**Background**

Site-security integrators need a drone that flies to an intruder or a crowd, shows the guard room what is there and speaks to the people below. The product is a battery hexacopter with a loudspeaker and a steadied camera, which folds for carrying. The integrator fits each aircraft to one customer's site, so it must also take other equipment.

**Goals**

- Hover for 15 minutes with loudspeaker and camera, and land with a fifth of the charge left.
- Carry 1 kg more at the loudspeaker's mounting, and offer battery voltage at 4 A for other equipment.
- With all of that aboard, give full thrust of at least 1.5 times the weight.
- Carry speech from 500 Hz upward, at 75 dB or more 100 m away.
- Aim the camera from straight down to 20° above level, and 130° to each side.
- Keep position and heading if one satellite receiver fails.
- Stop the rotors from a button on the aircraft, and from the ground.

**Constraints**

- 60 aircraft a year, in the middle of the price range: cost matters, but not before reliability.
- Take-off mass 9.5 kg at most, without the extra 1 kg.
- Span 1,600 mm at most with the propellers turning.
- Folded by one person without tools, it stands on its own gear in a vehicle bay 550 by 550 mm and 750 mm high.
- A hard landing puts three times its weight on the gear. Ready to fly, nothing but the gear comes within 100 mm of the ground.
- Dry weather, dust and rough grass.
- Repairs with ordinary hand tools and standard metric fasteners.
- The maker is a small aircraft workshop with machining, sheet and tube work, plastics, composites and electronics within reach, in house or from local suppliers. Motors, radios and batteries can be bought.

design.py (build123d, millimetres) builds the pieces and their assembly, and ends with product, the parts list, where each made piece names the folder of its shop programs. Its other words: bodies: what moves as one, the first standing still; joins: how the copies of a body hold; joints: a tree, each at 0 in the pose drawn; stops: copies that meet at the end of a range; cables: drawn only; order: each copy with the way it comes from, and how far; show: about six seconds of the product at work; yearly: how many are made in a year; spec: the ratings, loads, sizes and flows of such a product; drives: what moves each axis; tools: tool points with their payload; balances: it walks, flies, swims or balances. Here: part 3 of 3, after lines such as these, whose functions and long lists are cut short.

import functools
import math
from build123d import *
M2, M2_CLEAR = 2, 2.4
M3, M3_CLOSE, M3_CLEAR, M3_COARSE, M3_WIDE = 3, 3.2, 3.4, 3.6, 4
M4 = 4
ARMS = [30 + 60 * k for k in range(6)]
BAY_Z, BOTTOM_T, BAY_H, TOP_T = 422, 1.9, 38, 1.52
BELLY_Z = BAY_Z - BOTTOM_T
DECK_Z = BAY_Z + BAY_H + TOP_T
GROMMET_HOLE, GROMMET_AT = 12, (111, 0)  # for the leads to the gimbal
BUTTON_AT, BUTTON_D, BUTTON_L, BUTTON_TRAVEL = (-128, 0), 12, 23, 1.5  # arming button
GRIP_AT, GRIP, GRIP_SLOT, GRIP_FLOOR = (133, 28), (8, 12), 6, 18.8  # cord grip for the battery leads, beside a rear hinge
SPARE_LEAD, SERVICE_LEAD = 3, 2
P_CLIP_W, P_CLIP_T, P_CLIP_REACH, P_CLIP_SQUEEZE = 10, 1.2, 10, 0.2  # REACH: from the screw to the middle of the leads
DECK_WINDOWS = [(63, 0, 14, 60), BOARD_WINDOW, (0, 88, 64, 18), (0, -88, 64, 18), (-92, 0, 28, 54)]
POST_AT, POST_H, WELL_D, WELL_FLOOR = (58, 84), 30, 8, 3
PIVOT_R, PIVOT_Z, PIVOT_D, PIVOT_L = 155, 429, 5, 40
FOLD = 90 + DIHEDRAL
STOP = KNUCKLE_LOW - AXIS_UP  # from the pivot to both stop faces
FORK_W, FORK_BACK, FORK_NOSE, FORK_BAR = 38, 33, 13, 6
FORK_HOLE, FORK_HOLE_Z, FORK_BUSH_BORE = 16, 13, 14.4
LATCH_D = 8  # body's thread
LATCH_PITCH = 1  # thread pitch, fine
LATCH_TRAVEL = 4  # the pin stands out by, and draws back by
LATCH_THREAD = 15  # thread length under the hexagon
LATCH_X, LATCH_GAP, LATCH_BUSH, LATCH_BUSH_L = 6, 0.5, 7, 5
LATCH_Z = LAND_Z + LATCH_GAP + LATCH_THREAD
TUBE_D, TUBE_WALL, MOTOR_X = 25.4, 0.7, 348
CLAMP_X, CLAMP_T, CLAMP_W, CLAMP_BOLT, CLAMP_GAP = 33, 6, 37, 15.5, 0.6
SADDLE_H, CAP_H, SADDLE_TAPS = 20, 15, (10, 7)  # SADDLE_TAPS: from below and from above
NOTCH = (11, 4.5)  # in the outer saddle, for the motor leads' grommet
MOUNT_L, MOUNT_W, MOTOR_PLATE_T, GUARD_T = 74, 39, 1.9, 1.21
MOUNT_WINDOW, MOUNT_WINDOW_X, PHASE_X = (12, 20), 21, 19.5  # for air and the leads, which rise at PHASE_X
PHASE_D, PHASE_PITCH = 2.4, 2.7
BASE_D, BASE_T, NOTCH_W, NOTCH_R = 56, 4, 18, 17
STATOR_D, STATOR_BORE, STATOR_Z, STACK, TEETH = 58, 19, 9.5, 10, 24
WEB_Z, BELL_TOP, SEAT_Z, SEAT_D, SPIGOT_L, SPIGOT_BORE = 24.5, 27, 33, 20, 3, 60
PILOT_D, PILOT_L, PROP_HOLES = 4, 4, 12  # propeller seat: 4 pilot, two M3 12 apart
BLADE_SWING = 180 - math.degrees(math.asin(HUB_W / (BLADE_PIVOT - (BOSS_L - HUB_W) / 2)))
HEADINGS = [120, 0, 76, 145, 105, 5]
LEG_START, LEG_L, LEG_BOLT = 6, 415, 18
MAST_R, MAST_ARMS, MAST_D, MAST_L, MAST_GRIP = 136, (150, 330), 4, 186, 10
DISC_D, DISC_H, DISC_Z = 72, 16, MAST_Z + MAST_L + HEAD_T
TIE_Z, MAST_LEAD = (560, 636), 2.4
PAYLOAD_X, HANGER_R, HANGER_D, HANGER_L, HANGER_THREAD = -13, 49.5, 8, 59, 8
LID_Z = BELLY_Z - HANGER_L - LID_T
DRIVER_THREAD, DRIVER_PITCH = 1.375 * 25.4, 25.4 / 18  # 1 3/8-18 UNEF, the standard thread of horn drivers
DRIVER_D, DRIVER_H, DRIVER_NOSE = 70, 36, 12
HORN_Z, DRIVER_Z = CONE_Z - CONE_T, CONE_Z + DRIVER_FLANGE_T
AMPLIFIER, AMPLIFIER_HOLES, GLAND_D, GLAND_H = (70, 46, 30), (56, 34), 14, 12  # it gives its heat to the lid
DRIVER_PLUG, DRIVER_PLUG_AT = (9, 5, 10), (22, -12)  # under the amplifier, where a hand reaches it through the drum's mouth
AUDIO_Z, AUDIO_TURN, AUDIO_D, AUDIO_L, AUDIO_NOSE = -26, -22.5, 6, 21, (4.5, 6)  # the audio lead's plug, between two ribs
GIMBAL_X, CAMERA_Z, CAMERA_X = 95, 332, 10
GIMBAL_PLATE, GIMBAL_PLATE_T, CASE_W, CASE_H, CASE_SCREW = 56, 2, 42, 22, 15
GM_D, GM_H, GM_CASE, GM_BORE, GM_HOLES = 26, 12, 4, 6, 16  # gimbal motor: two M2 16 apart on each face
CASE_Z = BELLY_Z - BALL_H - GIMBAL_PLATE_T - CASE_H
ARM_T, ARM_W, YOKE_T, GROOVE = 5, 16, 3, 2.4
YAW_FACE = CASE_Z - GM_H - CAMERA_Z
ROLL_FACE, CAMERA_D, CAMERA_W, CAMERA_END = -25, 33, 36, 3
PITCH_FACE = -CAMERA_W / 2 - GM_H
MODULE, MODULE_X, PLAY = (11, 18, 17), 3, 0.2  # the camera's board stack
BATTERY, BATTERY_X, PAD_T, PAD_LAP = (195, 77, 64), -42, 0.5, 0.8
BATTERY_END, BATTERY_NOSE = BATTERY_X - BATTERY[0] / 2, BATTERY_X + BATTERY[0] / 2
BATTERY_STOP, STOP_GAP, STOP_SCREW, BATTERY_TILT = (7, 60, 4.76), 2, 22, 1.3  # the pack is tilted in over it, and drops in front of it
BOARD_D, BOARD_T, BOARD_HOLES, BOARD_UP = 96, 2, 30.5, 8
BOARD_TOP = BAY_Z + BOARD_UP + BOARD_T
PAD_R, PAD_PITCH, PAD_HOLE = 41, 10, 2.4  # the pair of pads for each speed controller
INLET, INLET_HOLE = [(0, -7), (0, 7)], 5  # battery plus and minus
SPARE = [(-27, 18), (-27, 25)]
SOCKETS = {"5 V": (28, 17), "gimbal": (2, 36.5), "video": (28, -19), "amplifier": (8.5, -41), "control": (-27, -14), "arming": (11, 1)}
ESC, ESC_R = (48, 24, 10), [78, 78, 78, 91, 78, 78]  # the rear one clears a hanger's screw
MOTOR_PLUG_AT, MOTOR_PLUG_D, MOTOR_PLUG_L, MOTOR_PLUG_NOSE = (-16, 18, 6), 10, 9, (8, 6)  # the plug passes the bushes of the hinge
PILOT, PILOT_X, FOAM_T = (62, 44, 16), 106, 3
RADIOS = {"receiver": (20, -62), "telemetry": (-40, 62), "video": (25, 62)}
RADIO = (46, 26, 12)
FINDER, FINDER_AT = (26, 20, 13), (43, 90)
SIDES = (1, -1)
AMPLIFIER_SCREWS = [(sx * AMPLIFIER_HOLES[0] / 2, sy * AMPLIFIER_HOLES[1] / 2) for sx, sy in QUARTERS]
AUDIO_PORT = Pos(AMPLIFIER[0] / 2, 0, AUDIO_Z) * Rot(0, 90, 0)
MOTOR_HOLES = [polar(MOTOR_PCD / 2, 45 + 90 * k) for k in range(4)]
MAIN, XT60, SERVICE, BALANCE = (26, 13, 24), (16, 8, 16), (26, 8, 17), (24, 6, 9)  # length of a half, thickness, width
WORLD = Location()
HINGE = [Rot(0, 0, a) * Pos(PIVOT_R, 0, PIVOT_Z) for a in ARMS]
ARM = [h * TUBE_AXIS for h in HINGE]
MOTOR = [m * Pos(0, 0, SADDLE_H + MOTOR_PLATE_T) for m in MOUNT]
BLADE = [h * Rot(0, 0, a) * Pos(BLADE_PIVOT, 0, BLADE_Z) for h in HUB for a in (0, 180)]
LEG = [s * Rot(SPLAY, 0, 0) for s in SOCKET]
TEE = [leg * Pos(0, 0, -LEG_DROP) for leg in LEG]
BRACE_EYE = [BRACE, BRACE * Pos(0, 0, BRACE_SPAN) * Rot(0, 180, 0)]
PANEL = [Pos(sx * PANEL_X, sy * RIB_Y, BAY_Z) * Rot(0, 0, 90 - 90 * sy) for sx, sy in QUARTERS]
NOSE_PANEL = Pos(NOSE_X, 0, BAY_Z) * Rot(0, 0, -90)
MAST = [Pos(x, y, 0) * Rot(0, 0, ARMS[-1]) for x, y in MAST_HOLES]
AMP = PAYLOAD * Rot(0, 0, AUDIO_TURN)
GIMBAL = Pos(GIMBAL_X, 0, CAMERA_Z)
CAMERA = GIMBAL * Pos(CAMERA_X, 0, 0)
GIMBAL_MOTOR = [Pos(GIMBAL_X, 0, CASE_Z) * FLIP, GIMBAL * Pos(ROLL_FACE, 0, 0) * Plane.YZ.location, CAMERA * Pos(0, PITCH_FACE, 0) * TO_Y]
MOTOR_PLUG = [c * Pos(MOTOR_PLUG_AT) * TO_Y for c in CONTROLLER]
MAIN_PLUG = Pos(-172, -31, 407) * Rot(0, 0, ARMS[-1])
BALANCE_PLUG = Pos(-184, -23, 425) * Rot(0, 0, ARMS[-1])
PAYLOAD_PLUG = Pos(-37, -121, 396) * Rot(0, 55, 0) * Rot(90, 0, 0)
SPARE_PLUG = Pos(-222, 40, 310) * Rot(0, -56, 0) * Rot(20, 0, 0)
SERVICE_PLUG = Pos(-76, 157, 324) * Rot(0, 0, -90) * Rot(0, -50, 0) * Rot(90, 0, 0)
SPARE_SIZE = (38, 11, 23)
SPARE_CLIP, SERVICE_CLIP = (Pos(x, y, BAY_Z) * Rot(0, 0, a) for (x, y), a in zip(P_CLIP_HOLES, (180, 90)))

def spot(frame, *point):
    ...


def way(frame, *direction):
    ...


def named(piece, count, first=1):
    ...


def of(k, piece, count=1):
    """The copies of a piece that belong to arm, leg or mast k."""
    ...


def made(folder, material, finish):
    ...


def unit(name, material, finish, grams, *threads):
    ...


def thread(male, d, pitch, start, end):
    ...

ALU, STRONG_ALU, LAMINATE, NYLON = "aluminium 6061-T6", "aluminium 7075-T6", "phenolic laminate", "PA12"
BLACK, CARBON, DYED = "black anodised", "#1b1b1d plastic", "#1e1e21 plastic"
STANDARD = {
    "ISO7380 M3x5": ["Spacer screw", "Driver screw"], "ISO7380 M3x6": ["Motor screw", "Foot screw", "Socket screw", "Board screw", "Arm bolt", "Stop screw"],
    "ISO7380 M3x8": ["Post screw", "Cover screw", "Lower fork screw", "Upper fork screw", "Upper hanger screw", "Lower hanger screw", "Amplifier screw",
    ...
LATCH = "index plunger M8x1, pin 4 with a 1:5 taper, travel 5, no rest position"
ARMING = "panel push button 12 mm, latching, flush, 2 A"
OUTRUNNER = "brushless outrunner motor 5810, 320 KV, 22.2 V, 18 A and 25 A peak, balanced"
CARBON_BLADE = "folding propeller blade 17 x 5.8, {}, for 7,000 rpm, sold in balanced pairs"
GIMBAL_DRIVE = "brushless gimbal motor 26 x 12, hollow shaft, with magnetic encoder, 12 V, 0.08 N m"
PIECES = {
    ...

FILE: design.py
    "Nose panel": made("nose_panel", NYLON, "#2e3238 plastic"), "Cord grip": made("cord_grip", NYLON, DYED),
    "Fork": made("fork", ALU, BLACK), "Knuckle": made("knuckle", ALU, BLACK), "Arm tube": made("arm_tube", ALU, BLACK),
    "Clamp saddle": made("clamp_saddle", ALU, BLACK), "Inner saddle": made("inner_saddle", ALU, BLACK), "Clamp cap": made("clamp_cap", ALU, BLACK),
    "Motor plate": made("motor_plate", ALU, BLACK), "Guard plate": made("guard_plate", ALU, BLACK),
    "Red hub": made("hub", ALU, "red anodised"), "Black hub": made("hub", ALU, BLACK),
    "Red hub bar": made("hub_bar", ALU, "red anodised"), "Black hub bar": made("hub_bar", ALU, BLACK),
    "Leg socket": made("leg_socket", ALU, BLACK), "Gusset": made("gusset", ALU, BLACK), "Leg": made("leg", ALU, BLACK), "Skid": made("skid", ALU, BLACK),
    "Tee": made("tee", NYLON, DYED), "Sleeve": made("sleeve", "foam", "#241a1a rubber"),
    "Brace": made("brace", ALU, BLACK), "Brace eye": made("brace_eye", NYLON, DYED), "Brace clamp": made("brace_clamp", NYLON, DYED),
    "Mast": made("mast", STRONG_ALU, "aluminium"), "Mast foot": made("mast_foot", ALU, BLACK), "Mast head": made("mast_head", ALU, BLACK),
    "Hanger": made("hanger", ALU, BLACK), "Payload lid": made("payload_lid", ALU, BLACK),
    "Drum": made("drum", NYLON, "#16161a paint"), "Cone": made("cone", "aluminium 5052-H32", "#16161a paint"),
    "Driver flange": made("driver_flange", ALU, BLACK), "Inner horn": made("inner_horn", NYLON, DYED), "Throat gasket": made("throat_gasket", "foam", "black rubber"),
    "Gimbal plate": made("gimbal_plate", LAMINATE, CARBON), "Gimbal case": made("gimbal_case", NYLON, DYED),
    "Yaw arm": made("yaw_arm", NYLON, DYED), "Roll yoke": made("roll_yoke", NYLON, DYED),
    "Camera shell": made("camera_shell", NYLON, DYED), "Camera cap": made("camera_cap", NYLON, DYED),
    "Power board": made("power_board", "FR4", "green"), "Battery hoop": made("battery_hoop", NYLON, DYED),
    "Battery pad": made("battery_pad", "PET", "black plastic"), "Controller pad": made("controller_pad", "foam", "black rubber"),
    "Hoop pad": made("hoop_pad", "foam", "black rubber"), "Battery stop": made("battery_stop", ALU, BLACK),
    **{piece: {"bought": name, **({"finish": "blackened steel"} if name[:3] in ("ISO", "TAP") else {})} for name, pieces in STANDARD.items() for piece in pieces},
    "Cover post": unit("aluminium round spacer M3 x 30, threaded, outside 6", "aluminium", BLACK, 1.7, thread(False, M3, 0.5, (0, 0, 0), (0, 0, POST_H))),
    "Board spacer": unit("aluminium round spacer M3 x 8, threaded, outside 6", "aluminium", "aluminium", 0.5, thread(False, M3, 0.5, (0, 0, 0), (0, 0, BOARD_UP))),
    "Pivot pin": unit("shoulder screw 5 x 40, M4, 12.9", "alloy steel", "blackened steel", 8.5, thread(True, M4, 0.7, (0, 0, -2), (0, 0, -8))),
    "Pivot washer": unit("aluminium spacer washer 5.3 x 10 x 2", "aluminium", BLACK, 0.3),
    "Pivot bush": unit("nylon flanged bush 5 x 7 x 6, flange 10 x 1", "PA6", "black plastic", 0.2),
    "Latch bush": unit("hardened guide bush 7 x 5 for an index plunger, bore 4.1 with a 1:5 taper", "hardened steel", "steel", 1.1),
    "Latch body": unit(LATCH, "zinc steel", "blackened steel", 6, thread(True, LATCH_D, LATCH_PITCH, (0, 0, -1), (0, 0, -LATCH_THREAD))),
    "Latch pin": unit(LATCH, "steel pin, blackened, with a pa6 knob", "black", 6),
    "Latch nut": unit("thin nut M8 x 1, across flats 13", "steel", "blackened steel", 3, thread(False, LATCH_D, LATCH_PITCH, (0, 0, 0), (0, 0, 4))),
    "Motor base": unit(OUTRUNNER, "aluminium", BLACK, 31, *[thread(False, M3, 0.5, (x, y, 0), (x, y, BASE_T)) for x, y in MOTOR_HOLES]),
    "Motor bell": unit(OUTRUNNER, "aluminium", BLACK, 34, *[thread(False, M3, 0.5, (s * PROP_HOLES / 2, 0, SEAT_Z), (s * PROP_HOLES / 2, 0, WEB_Z)) for s in SIDES]),
    "Stator core": unit(OUTRUNNER, "electrical steel", "steel", 72), "Stator coils": unit(OUTRUNNER, "copper", "copper", 42),
    "Magnet ring": unit(OUTRUNNER, "steel", "#141416 paint", 68),
    "Blade CCW": unit(CARBON_BLADE.format("anticlockwise"), "carbon fibre", CARBON, 14), "Blade CW": unit(CARBON_BLADE.format("clockwise"), "carbon fibre", CARBON, 14),
    "Blade screw": unit("shoulder screw 4 x 10, M3, 12.9", "alloy steel", "blackened steel", 2.1, thread(True, M3, 0.5, (0, 0, -1.5), (0, 0, -7))),
    "Skid cap": unit("rubber end cap over tube dia. 12.7", "rubber", "black rubber", 1.5),
    "Satellite antenna": unit("GNSS receiver with antenna and compass, 72 mm, 5 V", "ABS", "#8d8a78 plastic", 45),
    "Cable tie": unit("nylon lashing tie 2.5 wide, 80 N", "PA6", "black plastic", 0.2),
    "Spare clip": unit("nylon P-clip for flat twin cable 3 x 6, 10 wide, M3", "PA6", "black plastic", 0.5),
    "Service clip": unit("nylon P-clip for cable dia. 2, 10 wide, M3", "PA6", "black plastic", 0.4),
    "Amplifier": unit("class D audio amplifier module in an aluminium case, 12 to 26 V, 30 W into 8 ohm, with balanced input, 500 Hz high-pass, limiter and enable input",
                      "aluminium", BLACK, 130, *[thread(False, M3, 0.5, (x, y, 0), (x, y, -8)) for x, y in AMPLIFIER_SCREWS]),
    "Horn driver": unit("loudspeaker compression driver, neodymium, 8 ohm 30 W, 400 to 6,000 Hz, thread 1 3/8-18 UNEF", "aluminium", BLACK, 480,
                        thread(True, DRIVER_THREAD, DRIVER_PITCH, (0, 0, 0), (0, 0, -DRIVER_NOSE))),
    "Audio plug": unit("keyed round four-pole signal plug 6 x 21, latching", "PA6", "black plastic", 1),
    "Driver plug": unit("keyed two-pole plug, latching, 5 A", "PA6", "black plastic", 1),
    "Damper ball": unit("rubber gimbal damper ball 13 x 12", "rubber", "black rubber", 1.5),
    "Gimbal stator": unit(GIMBAL_DRIVE, "aluminium", BLACK, 20, *[thread(False, M2, 0.4, (0, s * GM_HOLES / 2, 0), (0, s * GM_HOLES / 2, 3.6)) for s in SIDES]),
    "Gimbal rotor": unit(GIMBAL_DRIVE, "aluminium", BLACK, 15, *[thread(False, M2, 0.4, (0, s * GM_HOLES / 2, GM_H), (0, s * GM_HOLES / 2, GM_H - 3.6)) for s in SIDES]),
    "Gimbal controller": unit("three-axis gimbal controller module 12 V 1.5 A", "FR4", "green", 7),
    "Camera": unit("camera module 1080p with lens and inertial sensor, 12 V 2 W", "ABS", "black plastic", 22),
    "Speed controller": unit("brushless speed controller 6S 40 A, sensorless, opto-coupled input, with current telemetry", "aluminium", BLACK, 28),
    "Motor plug": unit("keyed three-pole motor plug, 30 A", "PA6", "black plastic", 2),
    "Range finder": unit("laser range finder module 5 V 0.5 W", "ABS", "black plastic", 7),
    "Flight controller": unit("flight controller 5 V 2.5 W with gyroscopes, accelerometers and barometer", "ABS", "#d06a1c plastic", 45),
    "Receiver": unit("radio control receiver 2.4 GHz, 5 V", "ABS", "black plastic", 16),
    "Telemetry radio": unit("telemetry radio 868 MHz, 5 V", "ABS", "black plastic", 22),
    "Video link": unit("digital video transmitter 5.8 GHz, 12 V 5 W, with a voice uplink", "aluminium", "aluminium", 32),
    "Battery": unit("smart lithium polymer battery pack 6S 22.2 V 16 Ah 15C, protected by its own BMS, with thermistor and charge balancer", "lithium polymer cells", "#b4b4b0 plastic", 1950),
    "Battery strap": {**unit("hook-and-loop battery strap 20 x 350", "fabric", "black fabric", 7), "flexible": True},
    "Main plug": unit("keyed two-pole battery plug with 6 mm contacts, male, 160 A", "PA6", "#e8a01c plastic", 13),
    "Battery plug": unit("keyed two-pole anti-spark battery socket with 6 mm contacts, female, 160 A", "PA6", "#e8a01c plastic", 13),
    "Balance plug": unit("balance plug, 7 poles, on the battery's lead", "PA6", "#c8c8c8 plastic", 1),
    # The XT60 pair is the payload's supply
    "Launcher plug": unit("XT60 plug, male, 60 A", "PA6", "#e8a01c plastic", 4), "Launcher socket": unit("XT60 socket, female, 60 A", "PA6", "#e8a01c plastic", 4),
    "Spare socket": unit("XT90 socket with sheath, female, 90 A", "PA6", "#e8a01c plastic", 10),
    "Service socket": unit("USB service socket on a lead", "PA6", "#9a9a9c plastic", 4),
    "Grommet": {**unit("open rubber edge ring, groove 12 x 2, bore 8", "rubber", "black rubber", 0.7), "flexible": True},
    "Tube grommet": {**unit("rubber tube end plug 25.4 with a cable hole of 14", "rubber", "black rubber", 1.4), "flexible": True},
    "Saddle grommet": {**unit("rubber slide-in grommet for a notch 11 x 4.5 in a 6 wall", "rubber", "black rubber", 0.3), "flexible": True},
    "Lead bush": unit("nylon cable bush 12 x 11 x 4", "PA6", "black plastic", 0.1), "Fork bush": unit("nylon cable bush 16 x 14.4 x 4", "PA6", "black plastic", 0.2),
    "Arming switch": unit(ARMING, "stainless steel 304", "stainless steel", 5, thread(True, BUTTON_D, 0.75, (0, 0, 0), (0, 0, -12))),
    "Arming button": unit(ARMING, "stainless steel 304", "red plastic", 0.8),
    "Switch nut": unit("thin nut M12 x 0.75, across flats 14", "brass", "nickel", 1.1, thread(False, BUTTON_D, 0.75, (0, 0, 0), (0, 0, 3))),
}

SIX, FOUR, TWO = range(6), range(4), range(2)
FULL_RPM, FULL_THRUST = 6200, 27  # at 0.61 N m and 22 A; it hovers at 4,400 rpm, with 13.6 N at 0.31 N m
SPIN = [1, -1] * 3  # red hubs turn anticlockwise
ACROSS = [(90 - h + a + 180) % 360 - 180 for h, a in zip(HEADINGS, ARMS)]  # turns each hub across its arm, for folding


def hand(k):
    return "Red" if SPIN[k] > 0 else "Black"


def blades(k):
    return of(k // 2, "Blade CCW" if SPIN[k] > 0 else "Blade CW", 2)


def gather(k, **counts):
    return [copy for piece, count in counts.items() for copy in of(k, piece.replace("_", " "), count)]


BODIES, JOINTS, STOPS, DRIVES, JOINS = {"frame": ["Bottom plate-1"]}, [], [], [], []
for k in SIX:
    n = k + 1
    BODIES[f"arm {n}"] = gather(k, Knuckle=1, Pivot_bush=2, Latch_bush=1, Lead_bush=2, Arm_tube=1, Tube_grommet=1, Arm_bolt=1, Pinch_screw=1, Clamp_saddle=1, Inner_saddle=1, Saddle_dowel=1, Saddle_grommet=1,
                                Clamp_cap=2, Motor_plate=1, Guard_plate=1, Mount_bolt=4, Motor_plate_screw=4, Motor_screw=4, Motor_base=1, Stator_core=1, Stator_coils=1)
    BODIES[f"latch {n}"] = [f"Latch pin-{n}"]
    BODIES[f"rotor {n}"] = [*gather(k, Motor_bell=1, Magnet_ring=1, Hub_screw=2, Blade_washer=4, Blade_screw=2, Blade_nut=2), *of(k // 2, f"{hand(k)} hub"), *of(k // 2, f"{hand(k)} hub bar")]
    JOINTS += [
        {"name": f"latch {n}", "type": "slide", "on": "frame", "moves": f"latch {n}", "at": spot(HINGE[k], LATCH_X, 0, LATCH_Z), "axis": [0, 0, 1], "range": [0, LATCH_TRAVEL]},
        {"name": f"fold {n}", "type": "hinge", "on": "frame", "moves": f"arm {n}", "at": spot(HINGE[k], 0, 0, 0), "axis": way(HINGE[k], 0, 1, 0), "range": [0, FOLD],
         "after": {f"latch {n}": LATCH_TRAVEL, f"rotor {n}": ACROSS[k]}, "holds_by": [f"Latch pin-{n}", f"Latch bush-{n}"]},
        {"name": f"rotor {n}", "type": "hinge", "on": f"arm {n}", "moves": f"rotor {n}", "at": spot(MOTOR[k], 0, 0, STATOR_Z), "axis": way(MOTOR[k], 0, 0, 1)}]
    STOPS += [{"joint": f"fold {n}", "at": end, "between": [f"Knuckle-{n}", f"Fork-{n}"]} for end in (0, FOLD)]
    DRIVES.append({"joint": f"rotor {n}", "by": [f"Motor base-{n}", f"Motor bell-{n}"], "rated": 0.5, "peak": 0.7, "speed": FULL_RPM * 6})
    for j, side in enumerate("ab"):
        name = f"blade {n}{side}"
        BODIES[name] = [blades(k)[j]]
        JOINTS.append({"name": name, "type": "hinge", "on": f"rotor {n}", "moves": name, "at": spot(BLADE[2 * k + j], 0, 0, 0), "axis": way(MOTOR[k], 0, 0, 1),
                       "range": [-int(BLADE_SWING), int(BLADE_SWING)], "holds_by": [f"Blade washer-{4 * k + 2 * j + 1}", blades(k)[j]]})
    JOINS += [[f"Knuckle-{n}", f"Arm tube-{n}", "clamp"], [f"Tube grommet-{n}", f"Arm tube-{n}", "press"], [f"Saddle dowel-{n}", f"Inner saddle-{n}", "press"],
              [f"Speed controller-{n}", "Bottom plate-1", "glue"],  # heat-conducting tape
              [f"Motor plug-{n}", f"Speed controller-{n}", "press"],
              *[[bush, f"Knuckle-{n}", "glue"] for bush in of(k, "Lead bush", 2)], *[[bush, f"Fork-{n}", "glue"] for bush in of(k, "Fork bush", 2)],
              *[[bush, f"Knuckle-{n}", "press"] for bush in gather(k, Pivot_bush=2, Latch_bush=1)], *[[pin, f"Fork-{n}", "press"] for pin in of(k, "Fork dowel", 2)],
              *[[half, f"Arm tube-{n}", "clamp"] for half in gather(k, Clamp_saddle=1, Inner_saddle=1, Clamp_cap=2)]]

BODIES["arming button"] = ["Arming button-1"]
JOINTS.append({"name": "arming button", "type": "slide", "on": "frame", "moves": "arming button", "at": [*BUTTON_AT, BELLY_Z], "axis": [0, 0, 1], "range": [0, BUTTON_TRAVEL]})
BODIES["camera yaw"] = ["Gimbal rotor-1", "Yaw arm-1", "Gimbal stator-2", *named("Yaw arm screw", 4)]
BODIES["camera roll"] = ["Gimbal rotor-2", "Roll yoke-1", "Gimbal stator-3", *of(0, "Rotor screw", 2), *of(1, "Stator screw", 2)]
BODIES["camera pitch"] = ["Gimbal rotor-3", "Camera shell-1", "Camera cap-1", "Camera-1", *of(1, "Rotor screw", 2), *named("Camera screw", 2)]
for k, (name, on, axis, limits) in enumerate([("camera yaw", "frame", [0, 0, 1], [-150, 150]), ("camera roll", "camera yaw", [1, 0, 0], [-40, 40]),
                                              ("camera pitch", "camera roll", [0, -1, 0], [-90, 30])]):
    JOINTS.append({"name": name, "type": "hinge", "on": on, "moves": name, "at": spot(GIMBAL_MOTOR[k], 0, 0, GM_CASE), "axis": axis, "range": limits})
    DRIVES.append({"joint": name, "by": [f"Gimbal stator-{k + 1}", f"Gimbal rotor-{k + 1}"], "rated": 0.03, "peak": 0.08, "speed": 90})

for k in FOUR:
    n, skid, end_skid = k + 1, f"Skid-{k % 2 + 1}", f"Skid-{k // 2 + 1}"
    JOINS += [[f"Tee-{n}", f"Leg-{n}", "clamp"], [f"Tee-{n}", skid, "clamp"], [f"Sleeve-{n}", end_skid, "press"], [f"Skid cap-{n}", end_skid, "press"],
              [f"Damper ball-{n}", "Bottom plate-1", "snap"], [f"Damper ball-{n}", "Gimbal plate-1", "snap"], [f"Cable tie-{n}", f"Mast-{k // 2 + 1}", "tie"]]
JOINS += [["Brace clamp-1", "Leg-4", "clamp"], ["Brace clamp-2", "Leg-3", "clamp"], ["Grommet-1", "Bottom plate-1", "snap"],
          *[[eye, "Brace-1", "glue"] for eye in named("Brace eye", 2)], *[[mast, "Cover-1", "glue"] for mast in named("Mast", 2)],
          ["Main plug-1", "Battery plug-1", "press"], ["Launcher plug-1", "Launcher socket-1", "press"],  # plugged together; all plugs hang on their leads
          ["Audio plug-1", "Amplifier-1", "press"], ["Driver plug-1", "Amplifier-1", "press"],
          ["Driver flange-1", "Horn driver-1", "glue"],  # strong thread locker: a spare driver comes with its flange on
          # Controllers, pads, radios and antennas are stuck on with double-sided tape; the video link's conducts its 5 W into the plate
          ["Range finder-1", "Bottom plate-1", "glue"], ["Hoop pad-1", "Battery hoop-1", "glue"], ["Throat gasket-1", "Inner horn-1", "glue"],
          ["Gimbal controller-1", "Gimbal plate-1", "glue"], ["Flight controller-1", "Controller pad-1", "glue"],
          *[[piece, "Top plate-1", "glue"] for piece in ("Controller pad-1", "Battery pad-1", "Receiver-1", "Telemetry radio-1", "Video link-1")],
          *[[f"Satellite antenna-{n}", f"Mast head-{n}", "glue"] for n in (1, 2)],
          *[["Battery strap-1", piece, "tie"] for piece in ("Battery-1", "Top plate-1")]]  # drawn tight and shut by its hooks and loops


# ---- Order of assembly
def put(copies, frame=WORLD, direction=(0, 0, 1), travel=20):
    return {"put": [copies] if isinstance(copies, str) else copies, "from": way(frame, *direction), "travel": travel}


def group(name, first, *steps):
    return {"group": name, "steps": [{"put": first if isinstance(first, list) else [first]}, *steps]}


BELOW, OUT, IN, LEFT, RIGHT = (0, 0, -1), (1, 0, 0), (-1, 0, 0), (0, 1, 0), (0, -1, 0)


def gear_steps():
    steps = [put(named("Leg socket", 4), direction=BELOW), put(named("Socket screw", 8)), put(named("Gusset", 4), travel=45), put(named("Lower gusset screw", 8), travel=45)]
    for k in FOUR:
        steps += [put(of(k, "Leg"), LEG[k], BELOW, 30), put(of(k, "Leg bolt"), LEG[k], OUT, 35), put(of(k, "Leg nut"), LEG[k], IN, 8)]
    for k, leg in enumerate((3, 2)):
        steps += [put(of(k, "Brace clamp"), LEG[leg], BELOW, LEG_L), put(of(k, "Brace clamp bolt"), WORLD, OUT), put(of(k, "Brace clamp nut"), WORLD, IN, 8)]
    steps += [group("brace", "Brace-1", *[put(of(k, "Brace eye"), BRACE_EYE[k], BELOW) for k in TWO]), put("@brace", WORLD, IN), put(named("Brace screw", 2), WORLD, IN)]
    for k in TWO:
        ends = [[put(f"Tee-{k + 1 + 2 * j}", WORLD, side, 190), put(f"Sleeve-{2 * k + j + 1}", WORLD, side, 140), put(f"Skid cap-{2 * k + j + 1}", WORLD, side)] for j, side in enumerate((OUT, IN))]
        steps += [group(f"skid {k + 1}", f"Skid-{k + 1}", *ends[0], *ends[1]), put(f"@skid {k + 1}", LEG[k], BELOW, 30),
                  put(of(k, "Tee bolt", 2) + of(k + 2, "Tee bolt", 2), TEE[k], LEFT), put(of(k, "Tee nut", 2) + of(k + 2, "Tee nut", 2), TEE[k], RIGHT, 8)]
    return steps


def payload_steps():
    """The payload goes on after the deck and from outside, and comes off the same way: the horn first, which frees the way to the hangers' screws."""
    return [group("payload", "Payload lid-1", put("Amplifier-1", direction=BELOW), put(named("Amplifier screw", 4)),
                  put("Drum-1", direction=BELOW, travel=40), put(named("Drum screw", 4))),
            put("@payload", direction=BELOW), put(named("Lower hanger screw", 4), direction=BELOW, travel=110), put("Audio plug-1", AMP * AUDIO_PORT, travel=30),
            group("horn", "Horn driver-1", put("Driver flange-1", direction=BELOW), put("Cone-1", direction=BELOW),
                  put(named("Driver screw", 4), direction=BELOW, travel=120)),
            put("Driver plug-1", direction=BELOW, travel=75), put("@horn", direction=BELOW, travel=45),
            group("inner horn", "Inner horn-1", put("Throat gasket-1")), put("@inner horn", direction=BELOW, travel=120), put(named("Cone screw", 4), direction=BELOW, travel=125)]


def gimbal_steps():
    motors = [[f"Gimbal stator-{n}", f"Gimbal rotor-{n}"] for n in (1, 2, 3)]
    return [put(named("Damper ball", 4), direction=BELOW, travel=10),
            group("gimbal lid", "Gimbal plate-1", put("Gimbal controller-1", direction=BELOW)),
            group("gimbal", "Gimbal case-1", put(motors[0], direction=BELOW), put(of(0, "Stator screw", 2), travel=25), put("Yaw arm-1", direction=BELOW),
                  put(of(0, "Yaw arm screw", 2), direction=BELOW), put(motors[1], direction=OUT), put(of(1, "Yaw arm screw", 2), direction=IN),
                  put("Roll yoke-1", direction=OUT), put(of(0, "Rotor screw", 2), direction=OUT), put(motors[2], direction=OUT, travel=30), put(of(1, "Stator screw", 2), direction=RIGHT),
                  put("Camera shell-1", direction=LEFT), put(of(1, "Rotor screw", 2), direction=LEFT), put("Camera-1", direction=LEFT), put("Camera cap-1", direction=LEFT),
                  put(named("Camera screw", 2), direction=LEFT), put("@gimbal lid"), put(named("Case screw", 4))),
            put("@gimbal", direction=BELOW, travel=10)]


def centre_steps():
    forks = [group(f"fork {k + 1}", f"Fork-{k + 1}", put(of(k, "Fork dowel", 2), direction=BELOW, travel=8),
                   *[put(bush, HINGE[k], side, 25) for bush, side in zip(of(k, "Fork bush", 2), (IN, OUT))]) for k in SIX]
    return [put(named("Board spacer", 4)), put(named("Spacer screw", 4), direction=BELOW), put("Grommet-1", travel=8),
            put(["Arming switch-1", "Arming button-1"], direction=BELOW, travel=30), put("Switch nut-1", travel=25),
            *[step for k in SIX for step in (forks[k], put(f"@fork {k + 1}"))], put(named("Lower fork screw", 24), direction=BELOW),
            put("Cord grip-1", travel=45), put("Grip screw-1", direction=BELOW), *gear_steps(),
            put(named("Hanger", 4) + ["Range finder-1"], direction=BELOW), put(named("Upper hanger screw", 4)),
            put("Power board-1", travel=45), put(named("Board screw", 4)), put(named("Speed controller", 6), travel=45),
            put(["Spare clip-1", "Service clip-1"]), put(named("Clip screw", 2), direction=BELOW), put(named("Clip nut", 2)), *gimbal_steps()]


def deck_steps():
    """The deck closes the bay once the arms are on and plugged in."""
    return [group("deck", "Top plate-1", put("Battery pad-1"), group("hoop", "Battery hoop-1", put("Hoop pad-1", direction=BELOW, travel=70)), put("@hoop"),
                  put(named("Cover post", 4) + named("Mast foot", 2) + ["Battery stop-1"]),
                  put(named("Post screw", 4) + named("Foot screw", 2) + named("Hoop screw", 4) + named("Stop screw", 2), direction=BELOW)),
            put("@deck", travel=50), put(named("Upper fork screw", 24) + named("Upper gusset screw", 8))]


def arm_steps(k):
    n, m, hinge = k + 1, MOTOR[k], HINGE[k]
    return [group(f"motor {n}", gather(k, Motor_base=1, Stator_core=1, Stator_coils=1, Motor_bell=1, Magnet_ring=1),
                  put(of(k, "Motor plate"), m, BELOW, 10), put(of(k, "Motor screw", 4), m, BELOW, 10)),
            group(f"saddle {n}", f"Inner saddle-{n}", put(of(k, "Saddle dowel"), m, travel=10)),
            group(f"arm {n}", f"Knuckle-{n}", *[put(bush, m, side, 45) for bush, side in zip(of(k, "Lead bush", 2), (IN, OUT))],
                  *[put(bush, hinge, side, 10) for bush, side in zip(of(k, "Pivot bush", 2), (LEFT, RIGHT))], put(of(k, "Latch bush"), travel=10),
                  put(of(k, "Arm tube"), m, OUT, 40), put(of(k, "Arm bolt"), m, BELOW, 10), put(of(k, "Pinch screw"), m, LEFT, 40), put(of(k, "Tube grommet"), m, OUT, 10),
                  put(f"@saddle {n}", m), put(of(k, "Clamp saddle"), m), put(of(k, "Clamp cap", 2), m, BELOW), put(of(k, "Guard plate"), m, BELOW), put(of(k, "Mount bolt", 4), m, BELOW, 30),
                  put(of(k, "Saddle grommet"), m, travel=10), put(f"@motor {n}", m), put(of(k, "Motor plate screw", 4), m, travel=35)),
            put(f"@arm {n}", hinge, OUT, 25), *[put(washer, hinge, side, 5) for washer, side in zip(of(k, "Pivot washer", 2), (LEFT, RIGHT))],
            put(of(k, "Pivot pin"), hinge, LEFT, 52), put(of(k, "Pivot nut"), hinge, RIGHT, 10), put(of(k, "Motor plug"), MOTOR_PLUG[k], travel=8),
            group(f"latch {n}", gather(k, Latch_body=1, Latch_pin=1), put(of(k, "Latch nut"), direction=BELOW)), put(f"@latch {n}")]


def propeller_steps(k):
    n, m, washers = k + 1, MOTOR[k], of(k, "Blade washer", 4)
    return [group(f"propeller {n}", of(k // 2, f"{hand(k)} hub"), put(washers[0::2], m), put(blades(k), m),
                  put(washers[1::2], m), put(of(k // 2, f"{hand(k)} hub bar"), m),
                  put(of(k, "Blade screw", 2), m), put(of(k, "Blade nut", 2), m, BELOW, 8)),
            put(f"@propeller {n}", m), put(of(k, "Hub screw", 2), m, travel=30)]


def top_steps():
    steps = [put(["Controller pad-1", "Receiver-1", "Telemetry radio-1", "Video link-1"]), put("Flight controller-1")]
    masts = [step for k in TWO for step in (put(of(k, "Mast"), travel=60), {"put": of(k, "Cable tie", 2), "in_place": "tied"}, put(of(k, "Mast head")),
                                            put(of(k, "Head grub screw"), MAST[k], LEFT, 6), put(of(k, "Satellite antenna")))]
    steps += [group("canopy", "Cover-1", *masts), put("@canopy", travel=80), put(named("Cover screw", 4))]
    for k, (panel, frame) in enumerate(zip(named("Side panel", 4) + ["Nose panel-1"], PANEL + [NOSE_PANEL])):
        steps += [put(panel, frame, LEFT, 120), put(of(k, "Panel screw", 2), direction=BELOW)]
    tilted = {"turn": {"at": [BATTERY_NOSE, 0, DECK_Z + PAD_T], "axis": [0, 1, 0], "angle": BATTERY_TILT}}
    return steps + [{**put("Battery-1", Rot(0, BATTERY_TILT, 0), IN, 220), **tilted}, {"put": ["Battery strap-1"], "in_place": "threaded"},
                    put(["Main plug-1", "Launcher socket-1", "Spare socket-1", "Service socket-1"], direction=BELOW), put("Battery plug-1", MAIN_PLUG, IN, 12),
                    put("Balance plug-1", direction=IN), put("Launcher plug-1", PAYLOAD_PLUG, OUT, 8)]


ORDER = [{"put": ["Bottom plate-1"]}, *centre_steps(), *[s for k in SIX for s in arm_steps(k)], *deck_steps(), *payload_steps(), *top_steps(),
         *[s for k in SIX for s in propeller_steps(k)]]


# ---- Cables
SHEATH = {"black": "black rubber", "red": "#b8202a plastic", "white": "#d0d0d0 plastic"}


def lead(d, colour, *runs, bend=3.4):
    """A cable through the corners of its runs (body, frame, points), each corner rounded to so many diameters."""
    corners = [(body, Vector(spot(frame, *p))) for body, frame, *points in runs for p in points]
    ways = [(b[1] - a[1]).normalized() for a, b in zip(corners, corners[1:])]
    through = [(*corners[0], ways[0])]
    for (body, corner), before, after in zip(corners[1:], ways, ways[1:]):
        half = math.radians(before.get_angle(after)) / 2
        reach = bend * d * math.tan(half)
        if reach < 0.5:
            through.append((body, corner, (before + after).normalized()))
            continue
        if (corner - before * reach - through[-1][1]).dot(before) > 0.5:
            through.append((body, corner - before * reach, before))
        if half > 0.5:
            through.append((body, corner + (after - before).normalized() * bend * d * (1 / math.cos(half) - 1), (before + after).normalized()))
        through.append((body, corner + after * reach, after))
    if (corners[-1][1] - through[-1][1]).dot(ways[-1]) < 0.5:
        through.pop()
    through.append((*corners[-1], ways[-1]))
    return {"d": d, "finish": SHEATH[colour], "through": [[body, [round(v, 2) for v in p], [round(v, 4) for v in w]] for body, p, w in through]}


def fixed(*points):
    return "frame", WORLD, *points


POLES = ((-1, "red"), (1, "black"))
ESC_TOP, LOOM_Z = BAY_Z + ESC[2], DECK_Z - 6  # the signal loom runs under the top plate
WINDOW_X, PILOT_BACK, PILOT_Z = DECK_WINDOWS[0][0], PILOT_X - PILOT[0] / 2, DECK_Z + FOAM_T + 8


def to_pilot(y, z=LOOM_Z):
    return (WINDOW_X, y, z), (WINDOW_X, y, PILOT_Z), (PILOT_BACK, y, PILOT_Z)


def off_board(x, y, z=LOOM_Z - 4):
    return (x, y, BOARD_TOP), (x, y, z)


def through_clip(clip, d, beside=0):
    return "frame", clip, *[(x, -P_CLIP_REACH - beside, P_CLIP_T + (d - P_CLIP_SQUEEZE) / 2) for x in (-14, 0, 18)]


def drive_leads(k):
    esc, spoke, arm, inner = Rot(0, 0, ARMS[k] - 30), Rot(0, 0, ARMS[k]), f"arm {k + 1}", ESC_R[k] - ESC[0] / 2 + 6
    tip, notch, coils, level = MOTOR_X + CLAMP_X + 13, SADDLE_H - NOTCH[1] / 2, SADDLE_H + MOTOR_PLATE_T + STATOR_Z - 3, PIVOT_Z + FORK_HOLE_Z
    leads = [lead(2.6, colour, ("frame", esc, *[(x, s * PAD_PITCH / 2, z) for x, z in ((PAD_R, BOARD_TOP), (PAD_R, BOARD_TOP + 10), (inner, BOARD_TOP + 10), (inner, ESC_TOP))]))
             for s, colour in POLES]
    leads.append(lead(1.4, "white", ("frame", esc, (ESC_R[k] - 8, -11, ESC_TOP), (ESC_R[k] - 8, -11, LOOM_Z)), fixed(*to_pilot((-3, 9, 6, 3, 0, -6)[k]))))
    for j in (-1, 0, 1):  # three phases from the plug, with a bow of slack in the bay that the hinge draws on; they touch only bushes and grommets
        y = PHASE_PITCH * j
        leads.append(lead(PHASE_D, "black", ("frame", MOTOR_PLUG[k], (0, -y, MOTOR_PLUG_L), (0, -y, MOTOR_PLUG_L + 8)),
                          ("frame", spoke, (88, 22, level - 4 + y), (104, y / 2, level + y), (PIVOT_R - FORK_BACK, y, level)),
                          (arm, ARM[k], (-STOP, y, 0), (tip, y, 0), (tip, y, notch), (MOTOR_X + PHASE_X, y, notch), (MOTOR_X + PHASE_X, y, coils))))
    return leads


def supply_leads(s, colour):
    pole, spoke, outlet = s * MAIN[2] / 4, Rot(0, 0, ARMS[3]), (SOCKETS["amplifier"][0] - 2 - 2 * s, SOCKETS["amplifier"][1])
    low, side, gripped = MAIN_PLUG.position.Z + pole - 8, GRIP_AT[1], BAY_Z + GRIP_FLOOR + 6.5 - 3.3 * s
    return [  # the two thick leads are 8 AWG
        lead(6.3, colour, fixed((BATTERY_END, -18 + 4 * s, 514), (-166 + 3 * s, -18 + 4 * s, 514), (-186 + 5 * s, 28 - 3 * s, 490), (-202 + 6 * s, 22 - 3 * s, 440 + 3 * s)),
             ("frame", MAIN_PLUG, (-MAIN[0] - 24, 0, pole), (-MAIN[0], 0, pole)), bend=3.1),
        lead(6.3, colour, ("frame", MAIN_PLUG, (MAIN[0], 0, pole), (MAIN[0] + 24, 0, pole)),
             ("frame", spoke, (139, side, low), (180 - 3 * s, side, low), (180 - 3 * s, side, gripped), (122, side, gripped), (88, 9 + 4 * s, 453)), fixed(*off_board(*INLET[s > 0], 453)[::-1]), bend=3.1),
        lead(SPARE_LEAD, colour, fixed(*off_board(*SPARE[s > 0], 447), (-98, 24 + 3 * s, 447)), through_clip(SPARE_CLIP, SPARE_LEAD, s * SPARE_LEAD / 2), fixed((-162, 38 + 3 * s, 400)),
             ("frame", SPARE_PLUG, (SPARE_SIZE[0] + 12, 0, 5 * s), (SPARE_SIZE[0], 0, 5 * s))),
        lead(2.4, colour, fixed(*off_board(*outlet, 455), (-30 - 2 * s, -98, 455), (-30 - 2 * s, -121 - 3 * s, 452)),
             ("frame", PAYLOAD_PLUG, (-XT60[0] - 16, 0, 4 * s), (-XT60[0], 0, 4 * s))),
        lead(2.4, colour, ("frame", PAYLOAD_PLUG, (XT60[0], 0, 4 * s), (XT60[0] + 12, 0, 4 * s)),
             fixed((-4, -104 - 2 * s, 368), (-4, -92 - 2 * s, 349 - 2 * s), (-34 + 3 * s, -84, 347 - 2 * s), (-40 + 3 * s, -72, 392), (PAYLOAD_X + 3 * s, 0, 392),
                   (PAYLOAD_X + 3 * s, 0, LID_Z + GLAND_H)))]


def antenna_lead(k, *onward):
    """Down the mast and in under the cover's edge; it lies loose on the deck, so the cover lifts before it is unplugged."""
    beside = (MAST_D + MAST_LEAD) / 2
    return lead(MAST_LEAD, "black", ("frame", MAST[k], (DISC_D / 2 - 3, 0, DISC_Z), (DISC_D / 2 - 1, 0, DISC_Z - 14), (beside, 0, DISC_Z - 14), (beside, 0, TIE_Z[0] - 5)),
                ("frame", Rot(0, 0, MAST_ARMS[k]), (MAST_R + (-2, 8)[k], -7, 541), (163, -16, 512), (163, -16, DECK_Z + 6), (108, -16, DECK_Z + 6)), fixed(*onward))


def audio_lead():
    """From the video link, down through the windows of both plates."""
    drop, deck, bay = spot(AMP * AUDIO_PORT, 0, 0, AUDIO_L + 8), DECK_Z + 7, 450
    return lead(1.2, "black", fixed(from_radio("video", 6), (WINDOW_X + 7, 68, deck), (WINDOW_X + 7, -12, deck), (WINDOW_X + 3, -23, deck), (WINDOW_X + 3, -23, bay), (*drop[:2], bay), drop),
                ("frame", AMP * AUDIO_PORT, (0, 0, AUDIO_L)), bend=6)

def driver_lead(s, colour):
    """It lies in a bow on the driver's back, long enough to be plugged in before the horn goes on."""
    x, y, top = DRIVER_PLUG_AT[0] + s * DRIVER_PLUG[2] / 4, DRIVER_PLUG_AT[1], -AMPLIFIER[2] - DRIVER_PLUG[0]
    back = DRIVER_Z + DRIVER_H - LID_Z
    return lead(1.6, colour, ("frame", AMP, (x, y, top), *[(*corner, (top + back) / 2) for corner in ((x, y), (x, x + 6), (-x, x + 6), (-x, y))], (-x, y, back)))


def gimbal_leads():
    """Four thin leads, two by two, through the hollow shafts: one pair for the motors, one for the camera."""
    under, start, behind = YAW_FACE - ARM_T + 1.4, CASE_Z + CASE_H - 5 - CAMERA_Z, ROLL_FACE - ARM_T - 4
    groove, outside, d, apart = ROLL_FACE + GM_H + 2.4, PITCH_FACE - YOKE_T - 4.5, 1.1, 0.6

    def down_the_arm(y, w):
        return (("frame", GIMBAL, (w, y, start), (w, y, YAW_FACE + GM_H)),
                ("camera yaw", GIMBAL, (w, y, under - w), (w / 2 - 16, y, under - w), (behind + w, y, 24 - w / 2), (behind + w, y, w), (ROLL_FACE + 1, y, w)))

    def round_the_yoke(y, w):
        return "camera roll", GIMBAL, (groove + y, y, w), (groove + y, outside + y, w), (CAMERA_X - y, outside + y, w), (CAMERA_X - y, PITCH_FACE + 1, w)

    return [cable for s in SIDES for cable in (
        lead(d, "black", ("frame", GIMBAL, (2 * s, 0, start), (2.6 * s, 0, YAW_FACE + GM_H - 2))),
        lead(d, "black", *down_the_arm(apart, s * apart)),
        lead(d, "black", ("camera yaw", GIMBAL, (ROLL_FACE + 2, apart, s * apart)), round_the_yoke(apart, s * apart)),
        lead(d, "black", *down_the_arm(-apart, s * apart), round_the_yoke(-apart, s * apart), ("camera pitch", CAMERA, (apart, -MODULE[1] / 2, s * apart))))]


def into_gimbal(y):
    return (GROMMET_AT[0], y, LOOM_Z - 4), (GROMMET_AT[0], y, CASE_Z + CASE_H - 3), (GIMBAL_X + 8, y, CASE_Z + CASE_H - 3)


def from_radio(name, y=0):
    x, middle = RADIOS[name]
    return x + RADIO[0] / 2, middle + y, DECK_Z + 7


# Rails: 22.2 V from the battery, through the 160 A main plug (the hard disconnect) and 8 AWG leads to the power board: 50 A in hover, 132 A at full thrust, 153 A at the drives' peak.
#   Rotors 1 to 6: a 40 A speed controller each, on its own pair of pads; a 30 A plug and three phase leads through hinge and tube (25 A at most); a signal lead with current telemetry.
#   Spare XT90: for other payloads, 5 A, behind a 10 A fuse.
#   Loudspeaker: the amplifier takes 1.5 A at 30 W, behind a 3 A fuse and through the XT60; two leads and a keyed plug carry 1.9 A on to the horn driver.
# 12 V 2 A for the gimbal, 1.67 A taken: its controller (1.5 A), which feeds the three motors and their encoders, and the camera (0.17 A), through the hollow shafts.
# 12 V 2 A for the video link, 0.42 A taken.
# 5 V 2 A, 1.5 A taken: flight controller, which feeds both satellite antennas, receiver, telemetry radio, range finder and the service socket; the arming button.
# Stop: the latching arming button switches the 5 V that feeds, over the control lead and the flight controller's servo rail, the opto-couplers of all six
#   speed controllers. Out, it stops the rotors, whatever the flight controller does.
#   From afar, the radio's motor stop cuts the six drive signals.
# Voice: the video link brings it up from the ground. Its thin lead carries a screened pair and the amplifier's enable line, which is off until the pilot speaks.
CABLES = [
    *[c for k in SIX for c in drive_leads(k)], *[c for pole in POLES for c in supply_leads(*pole)], *gimbal_leads(),
    antenna_lead(0, (-70, 77, DECK_Z + 6), (98, 77, DECK_Z + 6), (98, PILOT[1] / 2, PILOT_Z)),
    antenna_lead(1, (98, -40, PILOT_Z), (98, -PILOT[1] / 2, PILOT_Z)), audio_lead(), *[driver_lead(*pole) for pole in POLES],
    lead(4, "red", fixed((BATTERY_END, 8, 512), (-158, 8, 512), (-170, 14, 478)), ("frame", BALANCE_PLUG, (-7, 0, BALANCE[2] + 14), (-7, 0, BALANCE[2]))),
    lead(1.4, "white", fixed((FINDER_AT[0] - FINDER[0] / 2, FINDER_AT[1], BELLY_Z - 7), (8, FINDER_AT[1], BELLY_Z - 7), (8, FINDER_AT[1], LOOM_Z - 2), *to_pilot(20, LOOM_Z - 2))),
    lead(2, "red", fixed(*off_board(*SOCKETS["5 V"]), *to_pilot(14, LOOM_Z - 4))),
    lead(1.6, "red", fixed(*off_board(*SOCKETS["gimbal"]), (80, 19, LOOM_Z - 4), *into_gimbal(-2))),
    lead(1.6, "red", fixed(*off_board(*SOCKETS["video"], LOOM_Z - 8), (WINDOW_X, 26, LOOM_Z - 8), (WINDOW_X, 26, DECK_Z + 7), (WINDOW_X, 56, DECK_Z + 7), from_radio("video", -6))),
    lead(1.6, "white", fixed(from_radio("video"), (WINDOW_X + 4, 62, DECK_Z + 7), (WINDOW_X + 4, 22, DECK_Z + 7), (WINDOW_X + 4, 22, LOOM_Z - 4), *into_gimbal(2))),
    lead(1.4, "white", fixed(*to_pilot(-10, LOOM_Z - 4)[::-1], *into_gimbal(0))),
    lead(1.4, "white", fixed(*off_board(*SOCKETS["control"], LOOM_Z - 1.7), *to_pilot(17, LOOM_Z - 1.7))),
    lead(1.4, "white", fixed((*BUTTON_AT, BELLY_Z + BUTTON_L), (*BUTTON_AT, LOOM_Z + 0.5), *off_board(*SOCKETS["arming"], LOOM_Z + 0.5)[::-1])),
    lead(1.6, "white", fixed(from_radio("receiver"), (86, -62, PILOT_Z), (86, -PILOT[1] / 2, PILOT_Z))),
    lead(1.6, "white", fixed(from_radio("telemetry", 6), (-10, 68, DECK_Z + 7), (-4, 68, DECK_Z + 17), (86, 68, DECK_Z + 17), (86, PILOT[1] / 2, PILOT_Z))),
    lead(SERVICE_LEAD, "black", fixed(*to_pilot(-18, LOOM_Z - 8)[::-1], (WINDOW_X + 3, 34, LOOM_Z - 8), (20, 62, LOOM_Z - 8), (-29, 62, LOOM_Z - 8)),
         through_clip(SERVICE_CLIP, SERVICE_LEAD), fixed((-34, 124, 412), (-70, 126, 372)), ("frame", SERVICE_PLUG, (SERVICE[0] + 12, 0, 0), (SERVICE[0], 0, 0))),
]


def all_six(name, value):
    return {name.format(k + 1): value(k) if callable(value) else value for k in SIX}


product = {
    "name": "Folding hexacopter with loudspeaker",
    "yearly": 60,
    "pieces": PIECES,
    "bodies": BODIES,
    "joins": JOINS,
    "joints": JOINTS,
    "stops": STOPS,
    "drives": DRIVES,
    "tools": [{"on": "Payload lid-1", "at": [PAYLOAD_X, 0, LID_Z], "payload_kg": 1}],  # what the four posts may carry besides the loudspeaker
    "balances": True,
    "cables": CABLES,
    "order": ORDER,
    "show": [
        {"move": {**all_six("rotor {}", lambda k: 1080 * SPIN[k]), "camera yaw": 80, "camera pitch": -70}, "seconds": 1.6, "steady": True},
        {"move": {**all_six("rotor {}", lambda k: 2160 * SPIN[k] + ACROSS[k]), "camera yaw": -80, "camera roll": 20, "camera pitch": 10}, "seconds": 1.6, "steady": True},
        {"move": {**all_six("blade {}a", 90), **all_six("blade {}b", -90), **all_six("latch {}", LATCH_TRAVEL), "camera yaw": 0, "camera roll": 0, "camera pitch": 0}, "seconds": 0.8},
        {"move": all_six("fold {}", FOLD), "seconds": 1.2},
        {"move": all_six("fold {}", 0), "seconds": 1},
        {"move": {**all_six("blade {}a", 0), **all_six("blade {}b", 0), **all_six("latch {}", 0)}, "seconds": 0.6},
    ],
    "spec": {"grams": 7300,
             "volts": 22.2, "watts": 1100, "run_hours": 0.25,
             "loads": [{"on": f"Motor plate-{k + 1}", "newtons": FULL_THRUST, "way": way(MOTOR[k], 0, 0, 1), "at": spot(MOTOR[k], 0, 0, 0)} for k in SIX]},
}
